To: Design office
Subject: Welding positioner for 3-tonne work

We supply heavy fabrication shops, and they ask us for a floor-standing, three-axis hydraulic welding positioner. It should lift, tilt and turn a workpiece bolted to its round table, so that every seam can be welded flat. We expect to sell 60 a year at a middle price: cost matters, but not at the expense of holding the load.

It must handle 3,000 kg with the centre of gravity up to 150 mm off the table's axis and 250 mm from its face. The table should be at least 900 mm across. Fixtures are held with M18 hexagon bolts on circles from 350 to 650 mm. For loading, the table should lie flat no higher than 1.0 m; for welding, it should lie flat at 1.6 m or more. At its lowest height it must tilt from flat to at least 35 degrees past vertical. A full lift should take less than a minute. Turning is endless, both ways, at 0.05 to 0.5 rpm.

The welding return, 500 A, goes through the machine and must not harm its bearings. Expect spatter and grinding dust. A burst hose or a power failure must not drop or turn the load. We want an emergency stop on the machine and another on the hand control, with a foot pedal for turning.

The supply is a 400 V, three-phase, 50 Hz socket with 16 A fuses. Without a workpiece, the machine must stand and move within a bay of 2.7 by 1.5 m; the pedal and loose cable may lie outside. It may weigh 2 t at most, as customers unload it by forklift. The floors are C20/25 concrete, 250 mm thick, and may be drilled.

# The design

**Where three tonnes sit**

The payload weighs 29.4 kN. If the table's face lies 200 mm from the tilt axis, the centre of gravity is 450 mm out and 150 mm aside, 474 mm from that axis. It asks 29.4 × 0.15 = 4.4 kN m of turning, about 4.9 with friction. The tilt and lift moments depend on the layout.

The obvious layout is a carriage on a post. With a flat table in front of it, load and head hang some 0.7 m out: 36 kN × 0.7 m = 25 kN m, or 42 kN on rollers 600 mm apart. They would run on machined rails about as tall as a person, in spatter, and the post would stand where the welder wants to be. I choose an arm hinged at the rear instead. Its bearings are pins in greased bushes.

A levelling link would keep the table's angle during a lift. It would need a second set of links and a carrier for the tilt cylinders. I leave it out: lifting tips the table back by 39 degrees, and the tilt axis can correct that.

The arm is 1,440 mm long, hinged 700 mm above the floor. From level to 39 degrees, the flat table rises from 902 to 1,809 mm.

**Lifting from the worst place**

With the arm level, the payload asks 29.4 × (1.44 + 0.474) = 56 kN m. About 650 kg of head and table at 1.5 m and 350 kg of arm and tilt cylinders at 0.7 m add 12, so 68 kN m in all. The lift cylinders are pinned 535 mm along the arm and lean back, which gives a lever of 401 mm at the bottom, the shortest of the stroke. The force is 169 kN.

One central cylinder would load the cross tubes in the middle of their 1,052 mm span: 169 × 1.052 / 4 = 44 kN m. Two cylinders, 600 mm apart, leave 85 × 0.226 = 19 kN m and free the middle for hoses. With 100 mm bores, 14 MPa gives 198 kN after seal and return losses, or 79 kN m. A separate relief valve holds both lift lines to 14 MPa, because the pump's 22 MPa would overload the base. The two cylinders take 5.3 litres a stroke; at 7 l/min that is 46 s.

The hinge then carries 71 kN a side. On an 80 mm pin and 28.5 mm of flanged bronze bush, that is 31 MPa.

**Tilting past both dead spots**

Two 90/45 cylinders lie between the arm plates and the head and push on cranks 210 mm from the tilt axis. I place their feet so that the 132-degree range is centred on the best lever: 210 mm in the middle, about 85 at either end. The worst case is at full lift with the table tipped back, where the cylinders must pull. The payload alone asks 11.8 kN m, about 13.4 with friction and starting. At 22 MPa they pull with 187 kN, or 15.7 kN m. Pushing, each reaches 128 kN; a 40 mm rod over the whole 1,221 mm would buckle at 175 kN, and the barrel makes it stiffer than that. With the barrel counted, the 601 mm of such a rod outside it would hold 4.0 × EI / 601² = 292 kN. Still, that is only 2.3 times the push, and the trade asks for about three. The rods are therefore 45 mm thick, which gives about 465 kN, or 3.6 times. A thicker rod costs pull: the 15.7 kN m leave 17 % over the 13.4. At 50 mm it would be only 7 %, too little on a guessed friction.

The head hangs on two 80 mm trunnions. In that worst case the cylinders pull with 140 kN, which together with the weight puts about 84 kN on each. The bush sits 156 mm outside the sleeve, so the bending is 13.1 kN m and the stress 260 MPa. Hence 42CrMo4, quenched and tempered; the hardened journal that it needs isn't in the model yet. I estimate up to 440 MPa if the tilt is blocked at relief pressure.

**Turning the table and bringing the current back**

A spindle in two bearings 200 mm apart, with the load 300 mm in front, would put 74 kN on the front bearing and fill the head where the drive must lie. A four-point ball slewing ring takes the same load in 70 mm of height. Its 112 teeth and an 18-tooth pinion give 6.22:1. With a 450:1 worm reducer the total is 2,800:1, so a 1,420 rpm motor turns the table at 0.507 rpm. The inverter limits the table torque to 7,000 N m, which is 25 kN at the ring's pitch circle and 27 kN on the pinion's bearings, rated for 35.

The 1,000 mm table has six T-slots with a floor. M18 heads go in at the outer keyholes, and the floor keeps spatter off the gear, except at one 16 mm greasing hole. Another opens toward the brushes; the model has no plugs for them yet.

The current leaves the table by a copper ring and two insulated 250 A brushes, so it has no need to cross the balls. A 95 mm² lead takes it through the arm to a socket in the rear wall.

**A low base**

The table's rim dips to 164 mm above the floor, so the base is two rails and low cross beams, only 85 mm high. The rails are S355 tube, 110 × 70 × 12. They run forward to the toe pads, which end at 2,086 mm, almost under the furthest load at 2,109. Ballast would eat the mass limit, so the rear and middle pads take bonded M16 anchors. A middle pad pulls with 20 to 40 kN; whether its two anchors, 60 mm apart, hold that in C20/25 must be worked out before release. A strap doubles each rail where the front beam bends it. I estimate 150 MPa in the rails when anchored and 230 standing free.

**Weld first, bore afterwards**

At 60 a year, patterns for castings of this size do not pay. Base, arm and head are mostly laser-cut S355 plate and sawn tube, MAG-welded. The hinge, trunnion and crank bores can be reached from outside, so they are line-bored after welding. No bar reaches the clevis ears, lift ribs and tilt lugs. These are bored to 50.25 mm first and welded on a dummy pin, which leaves 0.33 mm on their pins. Shims at hinge and trunnions take up the weldments' widths. In the head's face, the ring's seat and the reducer's bore are cut in one holding, so the 325 mm centre distance needs no adjustment.

**Oil, wires and stopping**

The power unit stands between the cheeks and the cabinet hangs on the rear wall. Counterbalance valves sit on the cylinders, joined by rigid tubes, so no hose lies between a valve and its load. The tilt valves are double, because the load crosses over centre. The worm and a spring brake hold the turn axis. Hoses are laid at 80 mm radius where 57 is allowed. The tilt hoses wear guards, because they slide in notches of the front cover as the arm sinks.

**Putting it together, and getting back in**

The painted base gets its bushes, power unit, cabinet and lift cylinders. The arm, with its tilt cylinders already pinned, is craned in. The head is fitted out on the bench with ring, drive and brushes, then hung between the arm plates, and its trunnions are pushed out from inside. The table comes next, then hoses and cables, and then the arm cover. Later, the turn motor comes off its reducer in place, and the brushes come out through the head's open back.

**What the brief gets**

- Payload: the drives can move it, by calculation; lift 79 kN m for 68, tilt 15.7 for 13.4, turn 7.0 for 4.9. The welds' fatigue life isn't shown; to work it out, I need the number of loadings from the buyer.
- Table and bolts: met; 1,000 mm, with bolts on circles from about 315 to 740 mm.
- Height: met, 902 and 1,809 mm.
- Tilt at the lowest height: met, flat to 42 degrees past vertical. At full lift it reaches only 3 degrees past.
- Lift time: met, 46 s.
- Turning: 0.5 rpm met, endless both ways; steadiness at 0.05 rpm is to be tested, as the inverter runs open loop. If it fails, the motor needs an encoder.
- 500 A: the brushes are rated for exactly that, without reserve. Heating and stray current are to be tested. The duty cycle must be asked of the buyer, and a third brush added if two run too hot.
- Spatter and dust: bellows, a sealed slewing ring and a gear guard; to be tested.
- Holding after a burst hose or power failure: provided for, to be tested.
- Stops and pedal: met, one stop on the cabinet, one on the pendant.
- Supply: met; the two motors draw 8.8 A.
- Bay: met, 2.37 by 1.32 m with the table swinging.
- Mass: met; the pieces add up to about 1,760 kg. Forks don't fit under the rails, so a forklift must sling it by the front lugs and the cheeks' eyes.
- Price: not costed; that must be done before release.

These weak spots stay open. The machine must be anchored before loading; standing free, I expect its rear to rise about 11 mm. Lowering work onto a trestle until the relief valve opens may bring the rails to 240 MPa; the lowering line needs its own, lower relief setting. The pistons are the end stops, and neither lift nor tilt has a position sensor; limit switches have yet to be settled with the buyer.

design.py (build123d, millimetres) builds the pieces and their assembly, and ends with product, the parts list, where each made piece names the folder of its shop programs. Its other words: bodies: what moves as one, the first standing still; joins: how the copies of a body hold; joints: a tree, each at 0 in the pose drawn; stops: copies that meet at the end of a range; loops: pins that close a linkage; couples: gears, screws, belts and cables; cables: drawn only; order: each copy with the way it comes from, and how far; show: about six seconds of the product at work; beside: lies by the product; slings: cloth or cord fast to two bodies; carries: the load of its use; yearly: how many are made in a year; spec: the ratings, loads, sizes and flows of such a product; turn: leaves its place by turning; drives: what moves each axis; tools: tool points with their payload; unit: two parts of one bought reducer or screw. Part 1 of 4:

FILE: design.py
import math

from build123d import *


# Three-axis hydraulic welding positioner, 3,000 kg. x runs forward along the rails; a y is measured from the middle to either side.
# Places on the arm are (along, up) from the lift axis; places on the head are (toward the table, up) from the tilt axis.

HINGE = (195, 700)  # lift axis, x and z
ARM_L = 1440  # lift axis to tilt axis
TABLE_OUT = 200  # tilt axis to the table's face
POSE_LIFT, POSE_TILT, POSE_TURN = 37.5, 9, -6

# Fits and edges
RUN = 0.08  # running play, off the shaft
SLIP = 0.04  # locating fit, off the shaft
PRESS = 0.08  # bronze bush in its bore
BUSH_CLOSE = 0.06  # by so much its own bore closes as it is pressed in
END_PLAY = 0.5
SHIM_T = 2  # DIN 988 rings at both ends of the lift and tilt axes, picked from 0 to 4 thick as the weldments come out
HINGE_PLAY, CLIP_PLAY, PIN_PLAY = 3, 2, 0.8  # along a pin that is kept across welded plates; the dummy pin sets a fork's outer faces
SIDE_PLAY = 2  # each side of a cylinder's eye
WELD_GAP = 0.4  # round a sleeve in a cut hole
LEAD_IN, SHOULDER_R = 1, 0.8

# Metric threads: pitch, clearance hole, counterbore and its depth
PITCH = {4: 0.7, 5: 0.8, 6: 1, 8: 1.25, 10: 1.5, 12: 1.75, 16: 2}
CLEAR = {4: 4.5, 5: 5.5, 6: 6.6, 8: 9, 10: 11, 12: 13.5, 16: 17.5}
COUNTERBORE = {8: (15, 8.5), 12: (20, 13), 16: (26, 17)}
COUNTERSINK = {6: 13.44, 12: 26.88}  # ISO 10642
DRILL_POINT = 0.3  # of the diameter, at 118 degrees

# Base
BEAM_W, BEAM_H, BEAM_R = 110, 70, 14
BEAM_WALL, REAR_BEAM_WALL = 12, 6
BASE_Y = 600  # outside of the rails
RAIL_Y = BASE_Y - BEAM_W / 2
RAIL_TIP, NOSE_ANGLE = 2075, 50
CAP_T, CAP_INSET = 6, 3  # plates that close the rails
VENT_D = 6
PAD_L, PAD_W, PAD_T, PAD_R = 160, 180, 15, 8
PAD_X, PAD_Y = (90, 1145), 572
TOE_L, TOE_W, TOE_X, TOE_Y = 140, 160, 2016, 558
SOLE_W, SOLE_X = 80, (940, 1580)  # the middle pads run on under the rails, which then see 150 MPa at rated load, or 230 without anchors
ANCHOR_D, ANCHOR_PITCH, ANCHOR_Y = 18, 60, 638  # for bonded M16 anchors, 160 deep in C20/25: a middle pad pulls with 20 to 40 kN
DECK = PAD_T + BEAM_H  # top of the rails
FRONT_BEAM_X = 1395
REAR_BEAM_X = (455, CAP_T + BEAM_W / 2)
LUG_W, LUG_T, LUG_RISE, LUG_HOLE = 100, 20, 85, 40
LUG_X, LUG_Y = 1604, 576
CHEEK_T, CHEEK_OUT = 25, 582
CHEEK_IN = CHEEK_OUT - CHEEK_T
CHEEK_REAR, CHEEK_TOP, CHEEK_R = 8, 790, 35
CHEEK_BROW, CHEEK_BULGE, CHEEK_TOE = 268, (445, 640), 870
CHEEK_EYE, CHEEK_EYE_D = (62, 738), 45  # lifting hole
WALL_X, WALL_T, WALL_H = 16, 8, 555  # rear wall
TRAY_L, TRAY_W, TRAY_T, TRAY_X = 420, 900, 10, 270
CLEVIS_W, CLEVIS_T, CLEVIS_Z = 130, 20, (PAD_T, 150)
THRUST_PAD_L = 110  # stiffens the front beam from below, and takes the lift cylinders' push into the floor
CLEVIS_X = FRONT_BEAM_X - BEAM_W / 2 - CLEVIS_T
EAR_R, EAR_T = 55, 20
GUSSET_L, GUSSET_T, GUSSET_NIB, GUSSET_Y = 98, 15, 6, 50

# Yellow covers
COVER_T = 3
COVER_SLOPE, COVER_H = 55, 462  # the front cover lies on the cheeks' straight edges
NOTCH_DEEP, NOTCH_OUT, NOTCH_FOOT, NOTCH_MOUTH = 80, 554, 470, 420
COVER_SCREWS = (35, 430)  # up the slope
COVER_HOLE, COVER_GLAND = (-85, 152), 32  # for the motor conduit
ARM_COVER_WRAP = 135  # rolled round the hinge
ARM_COVER_STRIP = 400  # inner edge of the strips over the tilt cylinders
ARM_COVER_SCREWS = (60, 500, 940, 1380)
TUBE_SCREW_Y = 180
EDGE_TAP = 14  # depth of the blind M6 threads for covers and guard

# Arm
ARM_T, ARM_R, ARM_OUT = 25, 80, 551
ARM_IN = ARM_OUT - ARM_T
HEEL, HEEL_R = (260, -165), 90
BOSS_D, BOSS_L = 120, 40
TUBE, TUBE_WALL, TUBE_R, TUBE_AT = 160, 8, 16, (180, 820)
LEAD_HOLE, LEAD_UP, GROMMET_BORE, GROMMET_LIP = 30, 46, 25, 3  # way of the welding and earth leads through the cross tubes
RIB_T, RIB_LOW, RIB_HIGH = 20, -40, 60
TILT_LUG_R, TILT_LUG_GRIP = 45, 185
SADDLE_PLAY, SADDLE_R = 1.5, 10  # the lug straddles the rear cross tube, with room behind it for the tube's tolerance
TILT_LUG_HOLES, TOOLING_D = ((300, -50), (350, -120)), 6.6  # hold the lug while it is bored

# Hinge: the pins are fast in the arm, and turn in bushes in the cheeks
HINGE_D, HINGE_HEAD, HINGE_HEAD_T, HINGE_BOLTS = 80, 118, 10, 100  # 71 kN a side are 31 MPa on the bronze
HINGE_BUSH_D, HINGE_FLANGE = 90, 100
HINGE_DISC_D, HINGE_DISC_T = 90, 8
HINGE_TAP = 32
GREASE_D, GREASE_CROSS = 6, 4  # grease ways
GREASE_GROOVE_W, GREASE_GROOVE_DEEP = 3, 1  # leads the grease round a journal to its loaded side
HINGE_GREASE, NIPPLE_OFF, NIPPLE_TAP = 82, 25, 9
GREASE_CUP_D, GREASE_CUP_L = 6.15, 6  # over its knurl

# Cylinders: x runs from the rear pin along the rod, the ports face +z
LIFT_FOOT, LIFT_Y = (1243, 72), 300
LIFT_EYE = (535, -15)  # on the arm
TILT_FOOT, TILT_Y = (425, -185), 453  # on the arm
CRANK = (-65, -200)  # on the head
LIFT = dict(bore=100, rod=55, tube=127, closed=800, stroke=340, front=615, piston=70, ports=(105, 535), boss=80, valve=262,
            width=80, rear_eye=100, eye=100, pin=50, neck=70, neck_l=110, thread=42, clamp=85, folds=[(8, 165, 115)])  # folds: number, crest and root
TILT = dict(bore=90, rod=45, tube=108, closed=836, stroke=385, front=620, piston=60, ports=(105, 570), boss=62, valve=297,
            width=60, rear_eye=90, eye=112, pin=60, neck=58, neck_l=120, thread=33, clamp=105, folds=[(11, 140, 96), (6, 82, 60)])  # the slim folds pass the trunnion, 44 from the rod's axis, at full stroke
RELIEF_PRESSURE, LIFT_PRESSURE = 22, 14  # MPa: the pump's relief valve, and the one that guards both lift lines through a shuttle valve and spares the base
BACK_PRESSURE, SEAL_EFFICIENCY = 1, 0.95  # MPa in the return line; what the seals leave of a piston's force
BARREL_START, BARREL_FLOOR, ROD_THREAD_L = 65, 110, 50
EYE_BUSH_WALL = 2.5  # wrapped bushes
CUFF, CUFF_SQUEEZE, BELLOWS_WALL = 24, 0.4, 2
BAND_W, BAND_T = 12, 1
PIN_D, PIN_HEAD, PIN_HEAD_T, PIN_TAP = 50, 75, 8, 26
LUG_BORE = 50.25  # ears, ribs and lugs are bored first, and welded in pairs on a dummy pin
TILT_PIN_HEAD, TILT_PIN_END = 65, 10
CRANK_END = 14
CRANK_HEAD_T, CRANK_BOLTS = 15, 80
CLIP_T, CLIP_SLOT, CLIP_DEEP = 2, 2.15, 1.5  # DIN 471, 50 and 60

# Oil lines: G3/8 ports, 10 mm tube with cutting rings (ISO 8434-1 light)
PORT_D, PORT_PITCH, PORT_DEEP, STUD_L = 16.66, 1.337, 13, 12
OIL_D, OIL_WALL, OIL_BORE = 10, 1.5, 7
ELBOW_H, SOCKET, NUT_END, NUT_AF, STUD_AF, STUD_HEX = 24, 16, 32, 19, 22, 7
VALVE_L, VALVE_W, VALVE_H, VALVE_PORT = 120, 40, 58, 35
VALVE_SIDE, VALVE_HOSE = 38, 18  # height of the lift valve's side ports; place of the tilt valve's hose ports
TEE_Y, TEE_TURNS, TEE_BRANCH = -160, (-25, -50), 28  # behind the near cylinder; the lower and upper branch aim under the front cover
HOSE_D, HOSE_R = 16, 80  # SAE 100R16, DN8, 290 bar, which may be bent to a radius of 57; the radius that it is laid with
SLEEVE_D = 18  # ribbed guard on the tilt hoses, which slide in the front cover's notches
FERRULE_D, FERRULE_L, HOSE_BEND, SWIVEL_NUT = 19, 35, 18, 15
HOSE_DROPS = (42, 66)
HOSE_NOTCH, HOSE_Y, HOSE_PITCH, HOSE_LEAN = (650, 438), 497, SLEEVE_D + 1, 14  # where the tilt hoses pass the front cover

# Head
HEAD_L, HEAD_Y, HEAD_T = 820, 380, 20
HEAD_FRONT, HEAD_BACK, HEAD_CORNER = 106, -290, 70
HEAD_IN = HEAD_Y - HEAD_T
FACE_T, END_T = 30, 10
SLEEVE_IN, BRACKET_Y, BRACKET_RIM = 250, 270, 16
TRUNNION_D, JOURNAL_D, TRUNNION_PROUD = 80, 70, 2  # of quenched and tempered bar, 42CrMo4 +QT
TRUNNION_SLEEVE_D, SLEEVE_PROUD, CRANK_SLEEVE_D = 120, 6, 100
TRUNNION_FLANGE_T, TRUNNION_BOLTS, SLEEVE_TAP = 15, 100, 20
CAP_D, CAP_FLANGE_T, CAP_BOLTS, CAP_MOUTH, CAP_TURN = 150, 12, 120, 73, 37.5
CAP_SPIGOT, CAP_BUSH_D, CAP_LIP, BUSH_PROUD = 100, 80, 4, 1

# Table
TABLE_D, TABLE_T = 1000, 30
SLOTS, SLOT_W, SLOT_FROM, SLOT_TO, KEYHOLE_D = 6, 20, 153, 405, 36
SLOT_LIP, RELIEF_W, RELIEF_H = 12, 28, 13  # T-slots with a floor, for the heads of ISO 4017 M18 bolts (27 x 11.5), which go in at the keyholes
SLOT_DEEP = SLOT_LIP + RELIEF_H
DRAIN_D, GUN_HOLE = 6.6, 16  # under each keyhole; for the grease gun, in the floor of one slot
GROOVES, GROOVE_DEEP, CENTRE_MARK = range(100, 451, 50), 1, 5
TABLE_SEAT, FACE_SEAT = 2, 4  # pilots of the slewing ring; the head's is deep enough to clean up after welding

# Slewing ring 011.25.450, drilled to order, and its pinion
RING_OUT, RING_IN, RING_BALLS, RING_H, RING_STEP, BALL_D = 543, 357, 450, 70, 10, 25
OUTER_BOLTS, INNER_BOLTS, INNER_HOLES = 507, 393, 16
OUTER_ANGLES = [120 + k * 360 / 14 for k in range(14)]
TABLE_BOLT_ANGLES = [a for k, a in enumerate(OUTER_ANGLES) if k % 7]  # two of the ring's holes lie under slots
MODULE, RING_TEETH, PINION_TEETH, BACKLASH, ROOT_R = 5, 112, 18, 0.15, 2.5
RING_NIPPLE_R, TEETH_GREASE_R = RING_IN / 2 - 12, MODULE * (RING_TEETH / 2 + 1)
RING_GEAR_W, PINION_W, PINION_BORE = 48, 50, 46
PINION_ANGLE, PINION_R = 51, MODULE * (RING_TEETH + PINION_TEETH) / 2  # leaves 63 behind the motor, which comes off its reducer in place
SPLINES, SPLINE_D, SPLINE_W, SPLINE_ROOM, SPLINE_R = 8, 54, 9, 0.3, 0.5  # ISO 14, 8 x 46 x 54, centred on the bore
PINION_WASHER_D, PINION_WASHER_T = 64, 9
GUARD_R, GUARD_PINION_R, GUARD_H, GUARD_SEAM = 298, 63, 59, 1
GUARD_GAP, GUARD_GREASE = 4, 10  # round what turns in the guard's lid; the hole that the teeth are greased through
GUARD_FOOT_W, GUARD_BOLTS, GUARD_FEET = 24, 630, (80, 180, 280)  # angles from the pinion
RING_BASE = TABLE_OUT - TABLE_T + TABLE_SEAT - RING_H
FACE_OUT = RING_BASE + FACE_SEAT
FACE_IN = FACE_OUT - FACE_T
PINION_FOOT = RING_BASE + RING_STEP - 3

# Reducer and motors; IEC 90 B5 flanges
RATIO = 450
FLANGE_D, FLANGE_T, FLANGE_BOLTS, FLANGE_SPIGOT, SPIGOT_H = 200, 15, 165, 130, 3.5
WORM_DEEP, WORM_OFF, WORM_D, WHEEL_D, INPUT_OUT = 155, 100, 39, 160, 186
GEARCASE, GEARCASE_H = 220, 180
OUTPUT_D, NECK_L = 60, 26  # the output's neck reaches through the head's face, so that its front roller bearing lies next to the pinion
FLANGE_SEAT, FLANGE_SEAT_D = 2, 204  # milled in the back of the head's face
REDUCER_ANGLES = range(-45, 136, 45)  # five of the flange's eight holes lie clear of the ring's teeth, and take screws from the table's side
REDUCER_FACE = FACE_IN + FLANGE_SEAT
MOTOR_SHAFT, MOTOR_SHAFT_L, MOTOR_KEY = 24, 50, 8
TURN_MOTOR = dict(flange=200, flange_t=11, neck=137, body=174, finned=188, long=315, box=98, box_top=134)
PUMP_MOTOR = dict(TURN_MOTOR, finned=213, long=290)
SET_SCREW_AT = 25  # on the motor's shaft

# Welding return
CONTACT_OUT, CONTACT_IN, CONTACT_T, CONTACT_BOLTS, CONTACT_TAP = 250, 130, 7, 154, 13
BRUSH_Y, BRUSH_D, BRUSH_L, BRUSH_PLAY = 105, 32, 32, 0.2
HOLDER_FLANGE, HOLDER_FLANGE_T, HOLDER_D, HOLDER_H, HOLDER_HOLE, HOLDER_BOLTS = 82, 8, 46, 83, 14, 64  # a holder comes out with its brush through the open back of the head
SPRING_D, SPRING_WIRE, SPRING_COILS, SPRING_FREE = 31, 2, 6, 89
CONTACT_BACK = TABLE_OUT - TABLE_T + TABLE_SEAT  # the ring lies with contact paste on a bare, milled seat
BRUSH_FOOT = CONTACT_BACK - CONTACT_T - BRUSH_L
SPRING_L = BRUSH_FOOT - FACE_IN
HOLDER_SEAT, POST_AT = 47, (0, -105)
LEAD_D, LEAD_CLIP, CLIP_SCREW, CLIP_RISE = 18, (130, -200), 19, 12  # 95 mm2 lead; its clip stands across and toward the table
LEAD_BOW, EARTH_BOW = (215, -320), -360  # both leads run so far out of the head's open back, and hang in a bow that is slack at full forward tilt
SOCKET_AT, SOCKET_D = (470, 200), 32  # y and z on the rear wall
WALL_EARTH, HEAD_EARTH_Y = (430, 280), 250  # the two ends of the lead that earths the head

# Power unit
UNIT_X = 280
TANK_L, TANK_W, TANK_H, SKID_H, SKID_X, SKID_BOLT_Y = 320, 400, 300, 20, 120, 420
TANK_WALL, TANK_PAD, SKID_T, LID_T = 3, 12, 6, 6
PUMP_Z, BELL_L, PUMP_BOLTS, PUMP_FLANGE_T = 135, 90, 90, 12
PUMP_PILOT, PUMP_PILOT_L, PUMP_LEAD_IN = 57, 14, 3  # centres the pump on its motor, in the floor of the bell housing
PUMP_ORING, PUMP_GROOVE = (52, 3), (52.4, 1, 5)  # keeps the oil out of the bell housing; the groove's root, and its y from and to
MANIFOLD, MANIFOLD_Y, MANIFOLD_Z = (80, 160, 180), 140, 180
MANIFOLD_PORTS = [(-1, 115), (-1, 160), (-1, 205), (-1, 250), (1, 205), (1, 250)]  # side and height: lift A, B, then tilt A, B each way
VALVE_Z, VALVE_BOLTS, VALVE_STACK = (135, 225), (40.5, 31), 82  # ISO 4401 size 03
VALVE_WAYS, WAY_D = dict(P=(1.25, 10.4), T=(1.25, -10.4), A=(-7.55, 0), B=(9.95, 0)), 6  # its ports, from the middle of the bolts
TANK_PORTS, GALLERY = dict(P=(90, 160), T=(190, 160)), 18  # y and z on the manifold's back; depth of the upright galleries
PAD_WINDOW, ORING, ORING_GROOVE = 28, (34, 3), (33, 41, 2.3)  # the fittings pass the tank's pad inside an O-ring each
FILLER_AT, FILLER_D, GAUGE_AT, GAUGE_D = (60, 310), 26.44, (10, 35), 13.16  # G3/4 and G1/4

# Cabinet on the rear wall; places are (right, up) from its middle, facing the door
CAB_W, CAB_H, CAB_D, CAB_LIP, CAB_Z, SHEET_T, BEND_R = 600, 500, 200, 36, 380, 2, 2
DOOR_RIM, DOOR_GAP, DOOR_SCREWS = 20, 2, (CAB_W - 2 * 17, 400)
END_LIP, SEAL, SEAL_W, SEAL_T, SEAL_GAP = 18, (550, 492), 10, 6, 4  # foam on the door bears on lips all round, squeezed to the spacers: IP54
PANEL_W, PANEL_H, PANEL_T, PANEL_UP, SPACER_L, PANEL_BOLTS = 520, 380, 4, 40, 15, (490, 350)
PANEL_FACE = SHEET_T + SPACER_L + PANEL_T
DIN_L, DIN_X, DIN_UP, DIN_SCREWS = 360, -60, (140, -60), 320  # EN 60715 top-hat rail, 35 x 7.5
INVERTER_AT, INVERTER_HOLES = (185, 110), (60, 140)
TRANSFORMER_AT, TRANSFORMER_HOLES = (185, -60), (76, 76)
EARTH_AT, FRAME_EARTH, DOOR_EARTH = (60, -132), (30, -185), (140, -150)  # on the mounting plate; through the back into the rear wall; on the door
CONTROLS_X, CONTROLS_OUT, CONTROL_HOLE = (-200, -130, -70, -10, 60), 150, 22.3  # in the top, so that no wire hangs on the door
BACK_GLANDS, BACK_GLAND_UP, WALL_HOLE = ((240, 32), (170, 20), (100, 20)), -200, 52  # place and thread: turn motor, pump motor, valves
FLOOR_GLANDS, FLOOR_GLAND_OUT = ((-30, 25), (-130, 20), (-200, 20)), 100  # supply, pedal, pendant
GLAND_BORE = {20: 12, 25: 15, 32: 21}
VALVE_LEAD_D, VALVE_LEAD_PITCH = 5, 6
GLAND_PLAY, CLINCH_HOLE = 0.4, 8.75

UP = (Align.CENTER, Align.CENTER, Align.MIN)
DOWN = (Align.CENTER, Align.CENTER, Align.MAX)
SIDES = (-1, 1)


def polar(radius, angle):
    return (radius * math.cos(math.radians(angle)), radius * math.sin(math.radians(angle)))


def round_of(circle, count, start=0):
    return [polar(circle / 2, start + 360 * k / count) for k in range(count)]


def corners(wide, high, at=(0, 0)):
    return [(at[0] + i * wide / 2, at[1] + j * high / 2) for i in SIDES for j in SIDES]


def hull(*rounds):
    """The face that a taut line encloses round circles (x, y, r), listed anticlockwise; r = 0 is a sharp corner."""
    normals = []
    for (x0, y0, r0), (x1, y1, r1) in zip(rounds, rounds[1:] + rounds[:1]):
        normals.append(math.degrees(math.atan2(y1 - y0, x1 - x0) - math.acos((r0 - r1) / math.hypot(x1 - x0, y1 - y0))))
    on = lambda circle, angle: Vector(circle[:2]) + Vector(polar(circle[2], angle))
    edges = []
    for k, circle in enumerate(rounds):
        before, after = normals[k - 1], normals[k]
        if circle[2]:
            edges.append(Edge.make_three_point_arc(on(circle, before), on(circle, before + (after - before) % 360 / 2), on(circle, after)))
        edges.append(Edge.make_line(on(circle, after), on(rounds[(k + 1) % len(rounds)], after)))
    return Face(Wire(edges))


def gear(teeth):
    """Outline of a 20 degree involute gear, with a tooth on +x."""
    pitch = MODULE * teeth / 2
    base, tip, root = pitch * math.cos(math.radians(20)), pitch + MODULE, pitch - 1.25 * MODULE
    involute = lambda r: math.degrees(math.tan(a := math.acos(min(base / r, 1))) - a)
    half = lambda r: math.degrees((math.pi * MODULE / 2 - BACKLASH) / 2 / pitch) + involute(pitch) - involute(r)
    start, edges = max(base, root), []
    radii = [start + (tip - start) * (k / 5) ** 1.5 for k in range(6)]
    for k in range(teeth):
        at = 360 * k / teeth
        for way in SIDES:
            edges.append(Edge.make_spline([Vector(polar(r, at + way * half(r))) for r in radii]))
            if base > root:
                edges.append(Edge.make_line(polar(root, at + way * half(base)), polar(base, at + way * half(base))))
        edges.append(Edge.make_three_point_arc(polar(tip, at - half(tip)), polar(tip, at), polar(tip, at + half(tip))))
        edges.append(Edge.make_three_point_arc(polar(root, at + half(start)), polar(root, at + 180 / teeth), polar(root, at + 360 / teeth - half(start))))
    return Face(Wire(edges))


def bore_cutter(d, length):
    """A through bore from z = 0 to length, with a lead-in at both mouths."""
    r = d / 2
    with BuildPart(mode=Mode.PRIVATE) as cutter:
        with BuildSketch(Plane.XZ):
            Polygon((0, 0), (r + LEAD_IN, 0), (r, LEAD_IN), (r, length - LEAD_IN), (r + LEAD_IN, length), (0, length), align=None)
        revolve(axis=Axis.Z)
    return cutter.part


def tap_cutter(d, deep):
    """A blind tapped hole down from z = 0, drilled three pitches further."""
    with BuildPart(mode=Mode.PRIVATE) as cutter:
        Cylinder(d / 2, deep, align=DOWN)
        Cylinder(round(d - PITCH[d], 1) / 2, deep + 3 * PITCH[d], align=DOWN)
    return cutter.part


def hexagon(flats, z0, z1):
    with BuildPart(mode=Mode.PRIVATE) as prism:
        with BuildSketch(Plane.XY.offset(z0)):
            RegularPolygon(flats / 2, 6, major_radius=False)
        extrude(amount=z1 - z0)
    return prism.part


def rod_x(d, x0, x1, y=0, z=0):
    return Solid.make_cylinder(d / 2, x1 - x0, Plane((x0, y, z), z_dir=(1, 0, 0)))


def rod_y(d, y0, y1, x=0, z=0):
    return Solid.make_cylinder(d / 2, y1 - y0, Plane((x, y0, z), z_dir=(0, 1, 0)))


def rod_z(d, z0, z1, x=0, y=0):
    return Solid.make_cylinder(d / 2, z1 - z0, Plane((x, y, z0)))


# ---------------------------------------------------------------- base weldment


def make_rail():
    with BuildPart() as rail:
        with BuildSketch(Plane.YZ.offset(CAP_T)):
            RectangleRounded(BEAM_W, BEAM_H, BEAM_R)
            RectangleRounded(BEAM_W - 2 * BEAM_WALL, BEAM_H - 2 * BEAM_WALL, BEAM_R - BEAM_WALL, mode=Mode.SUBTRACT)
        extrude(amount=RAIL_TIP - CAP_T)
        along, up = polar(1, NOSE_ANGLE)
        split(bisect_by=Plane((NOSE_X, 0, 0), z_dir=(along, 0, up)), keep=Keep.BOTTOM)
    return rail.part


NOSE_X = RAIL_TIP - BEAM_H / 2 * math.tan(math.radians(NOSE_ANGLE))  # where the mitre crosses the rail's axis
NOSE_L = round(BEAM_H / math.cos(math.radians(NOSE_ANGLE))) - 2 * CAP_INSET - CAP_T


def cross_member(wall):
    with BuildPart(mode=Mode.PRIVATE) as beam:
        with BuildSketch(Plane.YZ):
            RectangleRounded(BEAM_W, BEAM_H, BEAM_R)
            RectangleRounded(BEAM_W - 2 * wall, BEAM_H - 2 * wall, BEAM_R - wall, mode=Mode.SUBTRACT)
        extrude(amount=BASE_Y - BEAM_W, both=True)
        add(rod_y(VENT_D, 0, BEAM_W / 2), mode=Mode.SUBTRACT)  # vent in the rear face
    return beam.part


def make_cross_beam():
    with BuildPart() as beam:
        add(cross_member(BEAM_WALL))
    return beam.part


def make_rear_beam():
    with BuildPart() as beam:
        add(cross_member(REAR_BEAM_WALL))
    return beam.part


def make_rail_cap():
    with BuildPart() as cap:
        with BuildSketch():
            RectangleRounded(BEAM_W - 2 * CAP_INSET, BEAM_H - 2 * CAP_INSET, BEAM_R - CAP_INSET)
            Circle(VENT_D / 2, mode=Mode.SUBTRACT)
        extrude(amount=CAP_T)
    return cap.part


def make_nose_plate():
    with BuildPart() as plate:
        with BuildSketch():
            RectangleRounded(NOSE_L + CAP_T, BEAM_W - CAP_INSET, CAP_T)
        extrude(amount=CAP_T)
    return plate.part


ANCHOR_HOLES = [(way * ANCHOR_PITCH / 2, ANCHOR_Y - PAD_Y) for way in SIDES]


def make_foot_pad():
    with BuildPart() as pad:
        with BuildSketch():
            RectangleRounded(PAD_L, PAD_W, PAD_R)
            with Locations(*ANCHOR_HOLES):
                Circle(ANCHOR_D / 2, mode=Mode.SUBTRACT)
        extrude(amount=PAD_T)
    return pad.part


def make_sole_plate():
    """A foot pad with a strap that doubles the rail where the front beam bends it."""
    with BuildPart() as plate:
        with BuildSketch():
            RectangleRounded(PAD_L, PAD_W, PAD_R)
            with Locations((sum(SOLE_X) / 2 - PAD_X[1], RAIL_Y - PAD_Y)):
                SlotOverall(SOLE_X[1] - SOLE_X[0], SOLE_W)
            with Locations(*ANCHOR_HOLES):
                Circle(ANCHOR_D / 2, mode=Mode.SUBTRACT)
        extrude(amount=PAD_T)
    return plate.part


def make_toe_pad():
    with BuildPart() as pad:
        with BuildSketch():
            RectangleRounded(TOE_L, TOE_W, PAD_R)
        extrude(amount=PAD_T)
    return pad.part


def make_lifting_lug():
    with BuildPart() as lug:
        with BuildSketch():
            add(hull((-LUG_W / 2, 0, 0), (LUG_W / 2, 0, 0), (0, LUG_RISE, LUG_W / 2)))
            with Locations((0, LUG_RISE)):
                Circle(LUG_HOLE / 2, mode=Mode.SUBTRACT)
        extrude(amount=LUG_T)
    return lug.part


def on_slope(up):
    """The point on the cheek's straight front edge, so far up from its toe."""
    back, rise = polar(up, COVER_SLOPE)
    return (CHEEK_TOE - back, DECK + rise)


SLOPE_NORMAL = polar(1, 90 - COVER_SLOPE)


def make_cheek():
    with BuildPart() as cheek:
        with BuildSketch() as outline:
            with BuildLine():
                Polyline((CHEEK_BROW, CHEEK_TOP), (CHEEK_REAR, CHEEK_TOP), (CHEEK_REAR, DECK), on_slope(0), on_slope(COVER_H))
                ThreePointArc(on_slope(COVER_H), CHEEK_BULGE, (CHEEK_BROW, CHEEK_TOP))
            make_face()
            fillet(outline.vertices().group_by(Axis.Y)[-1], CHEEK_R)
            with Locations(CHEEK_EYE):
                Circle(CHEEK_EYE_D / 2, mode=Mode.SUBTRACT)
        extrude(amount=CHEEK_T)
        with Locations(HINGE):
            add(bore_cutter(HINGE_BUSH_D, CHEEK_T), mode=Mode.SUBTRACT)
        with Locations(*[Plane((*on_slope(up), CHEEK_T / 2), z_dir=(*SLOPE_NORMAL, 0)) for up in COVER_SCREWS]):
            add(tap_cutter(6, EDGE_TAP), mode=Mode.SUBTRACT)
    return cheek.part


WALL_BOLTS = corners(*PANEL_BOLTS, (0, CAB_Z + PANEL_UP))
WALL_EARTHS = [(-FRAME_EARTH[0], CAB_Z + FRAME_EARTH[1]), WALL_EARTH]


def make_rear_wall():
    with BuildPart() as wall:
        with BuildSketch():
            with Locations((0, DECK + WALL_H / 2)):
                Rectangle(2 * CHEEK_IN, WALL_H)
            with Locations(*[(-right, CAB_Z + BACK_GLAND_UP) for right, _ in BACK_GLANDS]):
                Circle(WALL_HOLE / 2, mode=Mode.SUBTRACT)
            with Locations(SOCKET_AT):
                Circle(SOCKET_D / 2 + 0.25, mode=Mode.SUBTRACT)
            with Locations(*WALL_BOLTS):
                Circle(8 / 2, mode=Mode.SUBTRACT)  # M8
            with Locations(*WALL_EARTHS):
                Circle(6 / 2, mode=Mode.SUBTRACT)  # M6
        extrude(amount=WALL_T)
    return wall.part


UNIT_BOLTS = corners(2 * SKID_X, 2 * SKID_BOLT_Y)
TRAY_BOLTS = [(x + UNIT_X - TRAY_X, y) for x, y in UNIT_BOLTS]


def make_pump_tray():
    with BuildPart() as tray:
        with BuildSketch():
            RectangleRounded(TRAY_L, TRAY_W, PAD_R)
            with Locations(*TRAY_BOLTS):
                Circle(10 / 2, mode=Mode.SUBTRACT)  # M10
        extrude(amount=TRAY_T)
    return tray.part


def make_clevis_plate():
    with BuildPart() as plate:
        Box(CLEVIS_W, CLEVIS_Z[1] - CLEVIS_Z[0], CLEVIS_T, align=UP)
    return plate.part


def make_thrust_pad():
    with BuildPart() as pad:
        with BuildSketch():
            RectangleRounded(THRUST_PAD_L, 2 * RAIL_Y - SOLE_W, PAD_R)
        extrude(amount=PAD_T)
    return pad.part


def make_clevis_ear():
    reach, (low, high) = CLEVIS_X - LIFT_FOOT[0], (z - LIFT_FOOT[1] for z in CLEVIS_Z)
    with BuildPart() as ear:
        with BuildSketch():
            add(hull((0, 0, EAR_R), (reach, low, 0), (reach, high, 0)))
        extrude(amount=EAR_T)
        add(bore_cutter(LUG_BORE, EAR_T), mode=Mode.SUBTRACT)
    return ear.part


def make_clevis_gusset():
    high = CLEVIS_Z[1] - DECK
    with BuildPart() as gusset:
        with BuildSketch():
            Polygon((0, 0), (GUSSET_L, 0), (GUSSET_L, GUSSET_NIB), (GUSSET_NIB, high), (0, high), align=None)
        extrude(amount=GUSSET_T)
    return gusset.part


COVER_HOLES = [(way * (CHEEK_OUT - CHEEK_T / 2), up) for way in SIDES for up in COVER_SCREWS]


def make_front_cover():
    half = [(CHEEK_OUT, COVER_T), (CHEEK_OUT, COVER_H), (NOTCH_OUT, COVER_H), (NOTCH_OUT, COVER_H - NOTCH_DEEP), (NOTCH_FOOT, COVER_H - NOTCH_DEEP), (NOTCH_MOUTH, COVER_H)]
    with BuildPart() as cover:
        with BuildSketch() as outline:
            Polygon(*half, *[(-y, up) for y, up in reversed(half)], align=None)
            fillet(outline.vertices(), COVER_T)
            with Locations(*COVER_HOLES):
                Circle(CLEAR[6] / 2, mode=Mode.SUBTRACT)
            with Locations(COVER_HOLE):
                Circle((COVER_GLAND + GLAND_PLAY) / 2, mode=Mode.SUBTRACT)
        extrude(amount=COVER_T)
    return cover.part


# ---------------------------------------------------------------- arm weldment

CAP_HOLES = round_of(CAP_BOLTS, 6, CAP_TURN)
HINGE_HOLES = round_of(HINGE_BOLTS, 4, 45)


def make_arm_plate():
    with BuildPart() as plate:
        with BuildSketch():
            add(hull((0, 0, ARM_R), (*HEEL, HEEL_R), (ARM_L, 0, ARM_R)))
            with Locations((ARM_L, 0)):
                with Locations(*CAP_HOLES):
                    Circle(8 / 2, mode=Mode.SUBTRACT)  # M8
        extrude(amount=ARM_T)
        add(bore_cutter(HINGE_D, ARM_T), mode=Mode.SUBTRACT)
        with Locations((ARM_L, 0)):
            add(bore_cutter(CAP_SPIGOT, ARM_T), mode=Mode.SUBTRACT)
        with Locations(*[Plane((along, ARM_R, ARM_T / 2), z_dir=(0, 1, 0)) for along in ARM_COVER_SCREWS]):
            add(tap_cutter(6, EDGE_TAP), mode=Mode.SUBTRACT)
    return plate.part


def sleeve(outside, bore, length):
    with BuildPart(mode=Mode.PRIVATE) as ring:
        Cylinder(outside / 2, length, align=UP)
        chamfer(ring.edges().filter_by(GeomType.CIRCLE), LEAD_IN)
        add(bore_cutter(bore, length), mode=Mode.SUBTRACT)
    return ring.part


def make_hinge_boss():
    with BuildPart() as boss:
        add(sleeve(BOSS_D, HINGE_D, BOSS_L))
        with Locations(*[(*at, BOSS_L) for at in HINGE_HOLES]):
            add(tap_cutter(8, SLEEVE_TAP), mode=Mode.SUBTRACT)
    return boss.part


def make_cross_tube():
    with BuildPart() as tube:
        with BuildSketch(Plane.XZ):
            RectangleRounded(TUBE, TUBE, TUBE_R)
            RectangleRounded(TUBE - 2 * TUBE_WALL, TUBE - 2 * TUBE_WALL, TUBE_R - TUBE_WALL, mode=Mode.SUBTRACT)
        extrude(amount=ARM_IN, both=True)
        add(rod_x(LEAD_HOLE, -TUBE, TUBE, LIFT_Y, LEAD_UP), mode=Mode.SUBTRACT)
        add([rod_z(6, 0, TUBE, y=way * TUBE_SCREW_Y) for way in SIDES], mode=Mode.SUBTRACT)  # M6
    return tube.part


RIB_FROM, RIB_TO = TUBE_AT[0] + TUBE / 2, TUBE_AT[1] - TUBE / 2


def make_lift_rib():
    with BuildPart() as rib:
        with BuildSketch():
            add(hull((RIB_FROM, RIB_HIGH, 0), (RIB_FROM, RIB_LOW, 0), (*LIFT_EYE, EAR_R), (RIB_TO, RIB_LOW, 0), (RIB_TO, RIB_HIGH, 0)))
        extrude(amount=RIB_T)
        with Locations(LIFT_EYE):
            add(bore_cutter(LUG_BORE, RIB_T), mode=Mode.SUBTRACT)
    return rib.part


def make_tilt_lug():
    with BuildPart() as lug:
        with BuildSketch():
            add(hull((RIB_FROM + RIB_T, RIB_HIGH, 0), (RIB_FROM - TILT_LUG_GRIP, RIB_HIGH, 0), (RIB_FROM - TILT_LUG_GRIP, -TUBE / 2 - RIB_T, 0), (*TILT_FOOT, TILT_LUG_R)))
            with Locations((TUBE_AT[0] - SADDLE_PLAY / 2, 0)):
                RectangleRounded(TUBE + SADDLE_PLAY, TUBE, SADDLE_R, mode=Mode.SUBTRACT)  # it wraps three walls of the rear cross tube, which take its moment in shear
            with Locations(*TILT_LUG_HOLES):
                Circle(TOOLING_D / 2, mode=Mode.SUBTRACT)
        extrude(amount=RIB_T)
        with Locations(TILT_FOOT):
            add(bore_cutter(LUG_BORE, RIB_T), mode=Mode.SUBTRACT)
    return lug.part


ARM_COVER_HOLES = [(along, way * (ARM_OUT - ARM_T / 2)) for along in ARM_COVER_SCREWS for way in SIDES] + [(along, way * TUBE_SCREW_Y) for along in TUBE_AT for way in SIDES]
ARM_COVER_END = TUBE_AT[1] + TUBE / 2


def make_arm_cover():
    half = [(0, -ARM_OUT), (ARM_L, -ARM_OUT), (ARM_L, -ARM_COVER_STRIP), (ARM_COVER_END, -ARM_COVER_STRIP)]
    with BuildPart() as cover:
        with BuildSketch(Plane.XY.offset(ARM_R)) as flat:
            Polygon(*half, *[(along, -y) for along, y in reversed(half)], align=None)
            fillet(flat.vertices().filter_by(lambda corner: corner.X > 0), PAD_R)
            with Locations(*ARM_COVER_HOLES):
                Circle(CLEAR[6] / 2, mode=Mode.SUBTRACT)
        extrude(amount=COVER_T)
        with BuildSketch(Plane.YZ):
            with Locations((0, ARM_R + COVER_T / 2)):
                Rectangle(2 * ARM_OUT, COVER_T)
        revolve(axis=Axis((0, 0, 0), (0, -1, 0)), revolution_arc=ARM_COVER_WRAP)
    return cover.part


# ---------------------------------------------------------------- pins, bushes and caps; z = 0 is the face of the head or flange that bears


def stepped(*steps):
    """Half section of a shaft from steps (diameter, from, to) that shrink along z, with a lead-in at each outer corner."""
    d, z0, _ = steps[0]
    line = [(d / 2 - LEAD_IN, z0), (d / 2, z0 + LEAD_IN)]
    for k, (d, z0, z1) in enumerate(steps):
        line += [(d / 2, z0)] * (k > 0) + [(d / 2, z1 - LEAD_IN), (d / 2 - LEAD_IN, z1)]
    return line


def shaft(steps, rounded=False):
    line = stepped(*steps)
    with BuildPart(mode=Mode.PRIVATE) as turned:
        with BuildSketch(Plane.XZ) as half:
            Polygon((0, line[0][1]), *line, (0, line[-1][1]), align=None)
            if rounded:
                fillet([half.vertices().sort_by_distance((d / 2, z, 0))[0] for d, z, _ in steps[1:]], SHOULDER_R)
        revolve(axis=Axis.Z)
    return turned.part


def clip_groove(d, z):
    return rod_z(d + 1, z, z + CLIP_SLOT) - rod_z(d - 2 * CLIP_DEEP, z, z + CLIP_SLOT)


def grease_groove(d, middle):
    span = (middle - GREASE_GROOVE_W / 2, middle + GREASE_GROOVE_W / 2)
    return rod_z(d + 1, *span) - rod_z(d - 2 * GREASE_GROOVE_DEEP, *span)


HINGE_PIN_Y = ARM_IN - BOSS_L
NIPPLE_CORE = 10 - PITCH[10]
HINGE_PIN = [(HINGE_HEAD, -HINGE_HEAD_T, 0), (HINGE_D - RUN, 0, CHEEK_OUT + HINGE_PLAY - HINGE_PIN_Y)]
LIFT_FORK = LIFT["width"] / 2 + SIDE_PLAY + EAR_T  # half the width over ears or ribs
LIFT_PIN = [(PIN_HEAD, -PIN_HEAD_T, 0), (PIN_D - RUN, 0, 2 * LIFT_FORK + PIN_PLAY)]
TILT_FORK = TILT["width"] / 2 + SIDE_PLAY + RIB_T
TILT_GROOVE = 2 * TILT_FORK + CLIP_PLAY
TILT_PIN = [(TILT_PIN_HEAD, -PIN_HEAD_T, 0), (PIN_D - RUN, 0, 2 * TILT_FORK + TILT_PIN_END)]
CRANK_SLEEVE_L = TILT_Y - TILT["width"] / 2 - SIDE_PLAY - SLEEVE_IN
CRANK_GROOVE = CRANK_SLEEVE_L + TILT["width"] + 2 * SIDE_PLAY
CRANK_HOLES = round_of(CRANK_BOLTS, 4)
CRANK_PIN = [(CRANK_SLEEVE_D - 2, -CRANK_HEAD_T, 0), (TILT["pin"] - RUN, 0, CRANK_GROOVE + CRANK_END)]
TRUNNION_SHIM_Y = ARM_IN - BUSH_PROUD - SHIM_T
TRUNNION_SHOULDER = TRUNNION_SHIM_Y - END_PLAY - SLEEVE_IN
TRUNNION_L = ARM_OUT + CAP_FLANGE_T + TRUNNION_PROUD - SLEEVE_IN
TRUNNION = [(TRUNNION_SLEEVE_D - 2, -TRUNNION_FLANGE_T, 0), (TRUNNION_D - SLIP, 0, TRUNNION_SHOULDER), (JOURNAL_D - RUN, TRUNNION_SHOULDER, TRUNNION_L)]
TRUNNION_GREASE = (TRUNNION_SHOULDER + TRUNNION_L - CAP_LIP - TRUNNION_PROUD) // 2
TRUNNION_HOLES = round_of(TRUNNION_BOLTS, 6)
THRUST_T = CHEEK_IN - ARM_OUT - SHIM_T - END_PLAY
HINGE_BUSH = [(HINGE_FLANGE, -THRUST_T, 0), (HINGE_BUSH_D + PRESS, 0, CHEEK_T)]
CAP_BUSH_L = ARM_T + CAP_FLANGE_T - CAP_LIP
BEARING_CAP = [(CAP_D, -CAP_FLANGE_T, 0), (CAP_SPIGOT - SLIP, 0, ARM_T)]


def make_hinge_pin():
    with BuildPart() as pin:
        add(shaft(HINGE_PIN, rounded=True))
        with Locations((0, 0, HINGE_PIN[-1][2])):
            add(tap_cutter(16, HINGE_TAP), mode=Mode.SUBTRACT)
        add([rod_z(CLEAR[8], -HINGE_HEAD_T, 0, *at) for at in HINGE_HOLES], mode=Mode.SUBTRACT)
        add(rod_z(10, -HINGE_HEAD_T, NIPPLE_TAP - HINGE_HEAD_T, NIPPLE_OFF), mode=Mode.SUBTRACT)  # M10 for the nipple; its core hole is the grease way
        add(rod_z(NIPPLE_CORE, -HINGE_HEAD_T, HINGE_GREASE + GREASE_CROSS, NIPPLE_OFF), mode=Mode.SUBTRACT)
        with Locations((NIPPLE_OFF, 0, HINGE_GREASE + GREASE_CROSS)):
            Cone(NIPPLE_CORE / 2, 0, DRILL_POINT * NIPPLE_CORE, align=UP, mode=Mode.SUBTRACT)
        add([rod_x(GREASE_CROSS, NIPPLE_OFF, HINGE_D, z=HINGE_GREASE), grease_groove(HINGE_D, HINGE_GREASE)], mode=Mode.SUBTRACT)
    return pin.part


def make_lift_pin():
    with BuildPart() as pin:
        add(shaft(LIFT_PIN, rounded=True))
        with Locations((0, 0, LIFT_PIN[-1][2])):
            add(tap_cutter(12, PIN_TAP), mode=Mode.SUBTRACT)
    return pin.part


def make_tilt_pin():
    with BuildPart() as pin:
        add(shaft(TILT_PIN, rounded=True))
        add(clip_groove(PIN_D, TILT_GROOVE), mode=Mode.SUBTRACT)
    return pin.part


def make_crank_pin():
    with BuildPart() as pin:
        add(shaft(CRANK_PIN, rounded=True))
        add(clip_groove(TILT["pin"], CRANK_GROOVE), mode=Mode.SUBTRACT)
        add([rod_z(CLEAR[8], -CRANK_HEAD_T, 0, *at) for at in CRANK_HOLES], mode=Mode.SUBTRACT)
    return pin.part


def make_trunnion():
    with BuildPart() as trunnion:
        add(shaft(TRUNNION, rounded=True))
        add([rod_z(CLEAR[8], -TRUNNION_FLANGE_T, 0, *at) for at in TRUNNION_HOLES], mode=Mode.SUBTRACT)
        add(rod_z(GREASE_D, TRUNNION_GREASE - GREASE_CROSS, TRUNNION_L), mode=Mode.SUBTRACT)
        add([rod_x(GREASE_CROSS, 0, JOURNAL_D, z=TRUNNION_GREASE), grease_groove(JOURNAL_D, TRUNNION_GREASE)], mode=Mode.SUBTRACT)
        with Locations((0, 0, TRUNNION_L)):
            Cone(GREASE_D / 2, GREASE_D / 2 + LEAD_IN, LEAD_IN, align=DOWN, mode=Mode.SUBTRACT)  # centre, and lead-in of the grease cup
    return trunnion.part


def make_hinge_bush():
    with BuildPart() as bush:
        add(shaft(HINGE_BUSH))
        with Locations((0, 0, -THRUST_T)):
            add(bore_cutter(HINGE_D + BUSH_CLOSE, THRUST_T + CHEEK_T), mode=Mode.SUBTRACT)
    return bush.part


def make_trunnion_bush():
    with BuildPart() as bush:
        add(sleeve(CAP_BUSH_D + PRESS, JOURNAL_D + BUSH_CLOSE, CAP_BUSH_L + BUSH_PROUD))
    return bush.part


def make_bearing_cap():
    with BuildPart() as cap:
        add(shaft(BEARING_CAP))
        add(rod_z(CAP_MOUTH, -CAP_FLANGE_T, ARM_T), mode=Mode.SUBTRACT)
        add(rod_z(CAP_BUSH_D, ARM_T - CAP_BUSH_L, ARM_T), mode=Mode.SUBTRACT)
        chamfer(cap.edges().group_by(Axis.Z)[-1].sort_by(SortBy.RADIUS)[0], LEAD_IN)
        with Locations(Plane((0, 0, -CAP_FLANGE_T), x_dir=(1, 0, 0), z_dir=(0, 0, -1))):
            with PolarLocations(CAP_BOLTS / 2, 6):
                CounterBoreHole(CLEAR[8] / 2, COUNTERBORE[8][0] / 2, COUNTERBORE[8][1], CAP_FLANGE_T)
    return cap.part


def disc(d, thick, screw):
    with BuildPart(mode=Mode.PRIVATE) as plate:
        add(shaft([(d, 0, thick)]))
        Hole(CLEAR[screw] / 2)
    return plate.part


def make_hinge_disc():
    with BuildPart() as keeper:
        add(disc(HINGE_DISC_D, HINGE_DISC_T, 16))
    return keeper.part


def make_pin_disc():
    with BuildPart() as keeper:
        add(disc(PIN_HEAD, PIN_HEAD_T, 12))
    return keeper.part


def make_pinion_washer():
    with BuildPart() as washer:
        add(disc(PINION_WASHER_D, PINION_WASHER_T, 12))
        with Locations((0, 0, PINION_WASHER_T)):
            CounterSinkHole(CLEAR[12] / 2, COUNTERSINK[12] / 2, counter_sink_angle=90)
    return washer.part


# ---------------------------------------------------------------- head weldment, table and turning gear


def make_head_side():
    half = [(HEAD_BACK, HEAD_CORNER - HEAD_L / 2), (HEAD_BACK + HEAD_CORNER, -HEAD_L / 2), (HEAD_FRONT, -HEAD_L / 2)]
    with BuildPart() as side:
        with BuildSketch():
            Polygon(*half, *[(out, -up) for out, up in reversed(half)], align=None)
            Circle((TRUNNION_SLEEVE_D + WELD_GAP) / 2, mode=Mode.SUBTRACT)
            with Locations(CRANK):
                Circle((CRANK_SLEEVE_D + WELD_GAP) / 2, mode=Mode.SUBTRACT)
        extrude(amount=HEAD_T)
    return side.part


END_W = FACE_IN - HEAD_BACK - HEAD_CORNER
END_HOLES = [(LEAD_CLIP[1] + CLIP_SCREW - FACE_IN + END_W / 2, y) for y in (LEAD_CLIP[0], HEAD_EARTH_Y)]

def make_head_end():
    with BuildPart() as end:
        Box(END_W, 2 * HEAD_IN, END_T, align=UP)
        with Locations(*END_HOLES):
            Hole(6 / 2)  # M6 for the welding lead's clip and the earth lead; unused in the lower plate
    return end.part


def make_sleeve_bracket():
    top, crank = TRUNNION_SLEEVE_D / 2 + BRACKET_RIM, CRANK_SLEEVE_D / 2 + BRACKET_RIM
    with BuildPart() as bracket:
        with BuildSketch():
            add(hull((FACE_IN, top, 0), (-BRACKET_RIM / 2, 0, top), (*CRANK, crank), (FACE_IN, CRANK[1] - crank, 0)))
            Circle((TRUNNION_SLEEVE_D + WELD_GAP) / 2, mode=Mode.SUBTRACT)
            with Locations(CRANK):
                Circle((CRANK_SLEEVE_D + WELD_GAP) / 2, mode=Mode.SUBTRACT)
        extrude(amount=HEAD_T)
    return bracket.part


TRUNNION_SLEEVE_L = HEAD_Y + SLEEVE_PROUD - SLEEVE_IN


def make_trunnion_sleeve():
    with BuildPart() as tube:
        add(sleeve(TRUNNION_SLEEVE_D, TRUNNION_D, TRUNNION_SLEEVE_L))
        with Locations(*[Plane((*at, 0), z_dir=(0, 0, -1)) for at in TRUNNION_HOLES]):
            add(tap_cutter(8, SLEEVE_TAP), mode=Mode.SUBTRACT)
    return tube.part


def make_crank_sleeve():
    with BuildPart() as tube:
        add(sleeve(CRANK_SLEEVE_D, TILT["pin"], CRANK_SLEEVE_L))
        with Locations(*[Plane((*at, 0), z_dir=(0, 0, -1)) for at in CRANK_HOLES]):
            add(tap_cutter(8, SLEEVE_TAP), mode=Mode.SUBTRACT)
    return tube.part


PINION_AT = polar(PINION_R, PINION_ANGLE)
REDUCER_HOLES = [(PINION_AT[0] + x, PINION_AT[1] + y) for x, y in (polar(FLANGE_BOLTS / 2, angle) for angle in REDUCER_ANGLES)]
INNER_HOLE_AT = round_of(INNER_BOLTS, INNER_HOLES)
GUARD_HOLES = [polar(GUARD_BOLTS / 2, PINION_ANGLE + angle) for angle in GUARD_FEET]
BRUSH_AT = [(way * BRUSH_Y, 0) for way in SIDES]
HOLDER_HOLES = [(x, y + way * HOLDER_BOLTS / 2) for x, y in BRUSH_AT for way in SIDES]
FACE_SEAT_D = (RING_IN - 6, RING_BALLS - 2 + 0.1)  # the inner ring centres on its outside
TABLE_SEAT_D = (RING_BALLS - 4, RING_OUT + 0.1)  # the outer ring likewise
CONTACT_SEAT_D = (CONTACT_IN - 6, CONTACT_OUT + 1)


def make_head_face():
    with BuildPart() as face:
        Box(2 * HEAD_IN, HEAD_L, FACE_T, align=UP)
        inner, outer = (d / 2 for d in FACE_SEAT_D)
        with BuildSketch(Plane.XZ.shift_origin((0, 0, FACE_T))):  # seat of the slewing ring
            Polygon((inner, 0), (inner, -FACE_SEAT), (outer, -FACE_SEAT), (outer, -LEAD_IN), (outer + LEAD_IN, 0), align=None)
        revolve(axis=Axis.Z, mode=Mode.SUBTRACT)
        add(rod_z(FLANGE_SEAT_D, 0, FLANGE_SEAT, *PINION_AT), mode=Mode.SUBTRACT)
        with Locations((*PINION_AT, FLANGE_SEAT)):
            add(bore_cutter(FLANGE_SPIGOT, FACE_T - FLANGE_SEAT), mode=Mode.SUBTRACT)
        with Locations((0, 0, FACE_T)):
            with Locations(*REDUCER_HOLES):
                CounterBoreHole(CLEAR[12] / 2, COUNTERBORE[12][0] / 2, COUNTERBORE[12][1])
            with Locations(*INNER_HOLE_AT):
                Hole(16 / 2)  # M16
            with Locations(*HOLDER_HOLES):
                Hole(6 / 2)  # M6
            with Locations(POST_AT):
                Hole(10 / 2)  # M10
            with Locations(*BRUSH_AT):
                Hole(HOLDER_SEAT / 2)
            with Locations(*GUARD_HOLES):
                add(tap_cutter(6, EDGE_TAP), mode=Mode.SUBTRACT)
    return face.part


TABLE_HOLES = [polar(OUTER_BOLTS / 2, angle) for angle in TABLE_BOLT_ANGLES]
CONTACT_HOLES = round_of(CONTACT_BOLTS, 6, 30)
KEYHOLES = round_of(2 * SLOT_TO, SLOTS)
GUN_HOLES = [(RING_NIPPLE_R, 0), (TEETH_GREASE_R, 0)]


def make_table():
    with BuildPart() as table:
        Cylinder(TABLE_D / 2, TABLE_T, align=UP)
        chamfer(table.edges().filter_by(GeomType.CIRCLE), LEAD_IN)
        with BuildSketch(Plane.XZ):  # centring grooves
            for r in GROOVES:
                Polygon((r - GROOVE_DEEP, TABLE_T), (r, TABLE_T - GROOVE_DEEP), (r + GROOVE_DEEP, TABLE_T), align=None)
            Polygon((0, TABLE_T), (0, TABLE_T - CENTRE_MARK / 2), (CENTRE_MARK / 2, TABLE_T), align=None)
        revolve(axis=Axis.Z, mode=Mode.SUBTRACT)
        with BuildSketch():  # seats of the slewing ring and the contact ring
            for inner, outer in (TABLE_SEAT_D, CONTACT_SEAT_D):
                Circle(outer / 2)
                Circle(inner / 2, mode=Mode.SUBTRACT)
        extrude(amount=TABLE_SEAT, mode=Mode.SUBTRACT)
        for wide, high in ((SLOT_W, SLOT_DEEP), (RELIEF_W, RELIEF_H)):
            with BuildSketch(Plane.XY.offset(TABLE_T - SLOT_DEEP)):
                with PolarLocations((SLOT_FROM + SLOT_TO) / 2, SLOTS):
                    SlotCenterToCenter(SLOT_TO - SLOT_FROM, wide)
            extrude(amount=high, mode=Mode.SUBTRACT)
        with Locations((0, 0, TABLE_T)):
            with Locations(*KEYHOLES):
                CounterBoreHole(DRAIN_D / 2, KEYHOLE_D / 2, SLOT_DEEP)
            with Locations(*GUN_HOLES):
                Hole(GUN_HOLE / 2)
            with Locations(*TABLE_HOLES):
                CounterBoreHole(CLEAR[16] / 2, COUNTERBORE[16][0] / 2, COUNTERBORE[16][1])
        with Locations(*[Plane((*at, TABLE_SEAT), z_dir=(0, 0, -1)) for at in CONTACT_HOLES]):
            add(tap_cutter(6, CONTACT_TAP), mode=Mode.SUBTRACT)
    return table.part


def make_pinion():
    with BuildPart() as pinion:
        with BuildSketch() as wheel:
            add(gear(PINION_TEETH))
            fillet(wheel.vertices().group_by(lambda corner: round(Vector(corner).length, 2))[0], ROOT_R)
            with PolarLocations(0, SPLINES // 2, angular_range=180):
                RectangleRounded(SPLINE_D + 2 * SPLINE_ROOM, SPLINE_W, SPLINE_R, mode=Mode.SUBTRACT)
        extrude(amount=PINION_W)
        add(bore_cutter(PINION_BORE, PINION_W), mode=Mode.SUBTRACT)
    return pinion.part


GUARD_LEAN = math.degrees(math.acos((GUARD_R - GUARD_PINION_R) / PINION_R))  # where the straights leave the two rolls
GUARD_STRAIGHT = PINION_R * math.sin(math.radians(GUARD_LEAN))


def make_gear_guard():
    """A band round ring and pinion; the pinion lies on +x."""
    with BuildPart() as guard:
        with BuildSketch():
            add(hull((0, 0, GUARD_R + SHEET_T), (PINION_R, 0, GUARD_PINION_R + SHEET_T)))
            add(hull((0, 0, GUARD_R), (PINION_R, 0, GUARD_PINION_R)), mode=Mode.SUBTRACT)
            with Locations(Rot(0, 0, -GUARD_LEAN) * Pos(GUARD_R, GUARD_STRAIGHT / 2)):
                Rectangle(4 * SHEET_T, GUARD_SEAM, mode=Mode.SUBTRACT)
        extrude(amount=GUARD_H)
    return guard.part


def make_guard_lid():
    """Keeps fingers and spatter off the teeth."""
    with BuildPart() as lid:
        with BuildSketch():
            add(hull((0, 0, GUARD_R + SHEET_T), (PINION_R, 0, GUARD_PINION_R + SHEET_T)))
            Circle(RING_OUT / 2 + GUARD_GAP, mode=Mode.SUBTRACT)
            with Locations((PINION_R, 0)):
                Circle(PINION_WASHER_D / 2 + GUARD_GAP, mode=Mode.SUBTRACT)
            with Locations((-TEETH_GREASE_R, 0)):
                Circle(GUARD_GREASE / 2, mode=Mode.SUBTRACT)
        extrude(amount=SHEET_T)
    return lid.part


def make_guard_foot():
    """The screw stands at the origin, the guard toward -x."""
    with BuildPart() as foot:
        with BuildSketch():
            Circle(GUARD_FOOT_W / 2)
            Rectangle(GUARD_FOOT_W, GUARD_FOOT_W, align=(Align.MAX, Align.CENTER))
            with Locations((-GUARD_BOLTS / 2, 0)):
                Circle(GUARD_R + SHEET_T, mode=Mode.SUBTRACT)
            Circle(CLEAR[6] / 2, mode=Mode.SUBTRACT)
        extrude(amount=COVER_T)
    return foot.part


def make_contact_ring():
    with BuildPart() as ring:
        Cylinder(CONTACT_OUT / 2, CONTACT_T, align=UP)
        Hole(CONTACT_IN / 2)
        with Locations(*[(*at, CONTACT_T) for at in CONTACT_HOLES]):
            CounterSinkHole(CLEAR[6] / 2, COUNTERSINK[6] / 2, counter_sink_angle=90)
    return ring.part


BRUSH_HOLDER = [(HOLDER_FLANGE, -HOLDER_FLANGE_T, 0), (HOLDER_D, 0, HOLDER_H)]


def make_brush_holder():
    with BuildPart() as holder:
        add(shaft(BRUSH_HOLDER))
        Hole(HOLDER_HOLE / 2)
        add(rod_z(BRUSH_D, 0, HOLDER_H), mode=Mode.SUBTRACT)
        chamfer(holder.edges().group_by(Axis.Z)[-1].sort_by(SortBy.RADIUS)[0], LEAD_IN)
        with GridLocations(0, HOLDER_BOLTS, 1, 2):
            Hole(CLEAR[6] / 2)
    return holder.part


def make_brush_spring():
    with BuildPart() as spring:
        Cylinder(SPRING_D / 2, SPRING_L, align=UP)
        Hole(SPRING_D / 2 - SPRING_WIRE)
    return spring.part


# ---------------------------------------------------------------- oil tubes, along z from 0

LONG_TUBE = LIFT["ports"][1] - LIFT["valve"] - VALVE_PORT - 2 * SOCKET  # the same on all four cylinders
SHORT_TUBE = LIFT["valve"] - VALVE_PORT - LIFT["ports"][0] - 2 * SOCKET
TILT_TUBE = TILT["valve"] - VALVE_PORT - TILT["ports"][0] - 2 * SOCKET
COUPLING_Y = LIFT_Y - VALVE_W / 2  # the lift valves' inner faces
COUPLING_SOCKET = COUPLING_Y + TEE_Y - SOCKET - SHORT_TUBE
CROSS_TUBE = COUPLING_Y - COUPLING_SOCKET - TEE_Y - SOCKET


def make_oil_tube(length):
    with BuildPart() as tube:
        Cylinder(OIL_D / 2, length, align=UP)
        Hole(OIL_D / 2 - OIL_WALL)
    return tube.part


def make_long_oil_tube():
    return make_oil_tube(LONG_TUBE)


def make_short_oil_tube():
    return make_oil_tube(SHORT_TUBE)


def make_tilt_oil_tube():
    return make_oil_tube(TILT_TUBE)


def make_cross_oil_tube():
    return make_oil_tube(CROSS_TUBE)


# ---------------------------------------------------------------- cabinet; z runs from the rear wall to the door

DOOR_HOLES = corners(*DOOR_SCREWS)
PANEL_HOLES = corners(*PANEL_BOLTS, (0, PANEL_UP))
DIN_HOLES = [(DIN_X + way * DIN_SCREWS / 2, up) for up in DIN_UP for way in SIDES]
DEVICE_HOLES = DIN_HOLES + corners(*INVERTER_HOLES, INVERTER_AT) + corners(*TRANSFORMER_HOLES, TRANSFORMER_AT)
DOOR_W, DOOR_H = CAB_W + 2 * (DOOR_GAP + SHEET_T), CAB_H + 2 * (DOOR_GAP + SHEET_T + SHEET_T)


def make_cabinet_shell():
    with BuildPart() as shell:
        with BuildSketch(Plane.XZ):
            with Locations((0, CAB_D / 2)):
                RectangleRounded(CAB_W, CAB_D, BEND_R + SHEET_T)
                RectangleRounded(CAB_W - 2 * SHEET_T, CAB_D - 2 * SHEET_T, BEND_R, mode=Mode.SUBTRACT)
            with Locations((0, CAB_D)):
                Rectangle(CAB_W - 2 * CAB_LIP, 4 * SHEET_T, mode=Mode.SUBTRACT)
        extrude(amount=CAB_H / 2, both=True)
        add([rod_z(CLEAR[8], 0, SHEET_T, *at) for at in PANEL_HOLES] + [rod_z(CLEAR[6], 0, SHEET_T, *FRAME_EARTH)], mode=Mode.SUBTRACT)
        add([rod_z(thread + GLAND_PLAY, 0, SHEET_T, right, BACK_GLAND_UP) for right, thread in BACK_GLANDS], mode=Mode.SUBTRACT)
        add([rod_z(CLINCH_HOLE, CAB_D - SHEET_T, CAB_D, *at) for at in DOOR_HOLES], mode=Mode.SUBTRACT)
    return shell.part
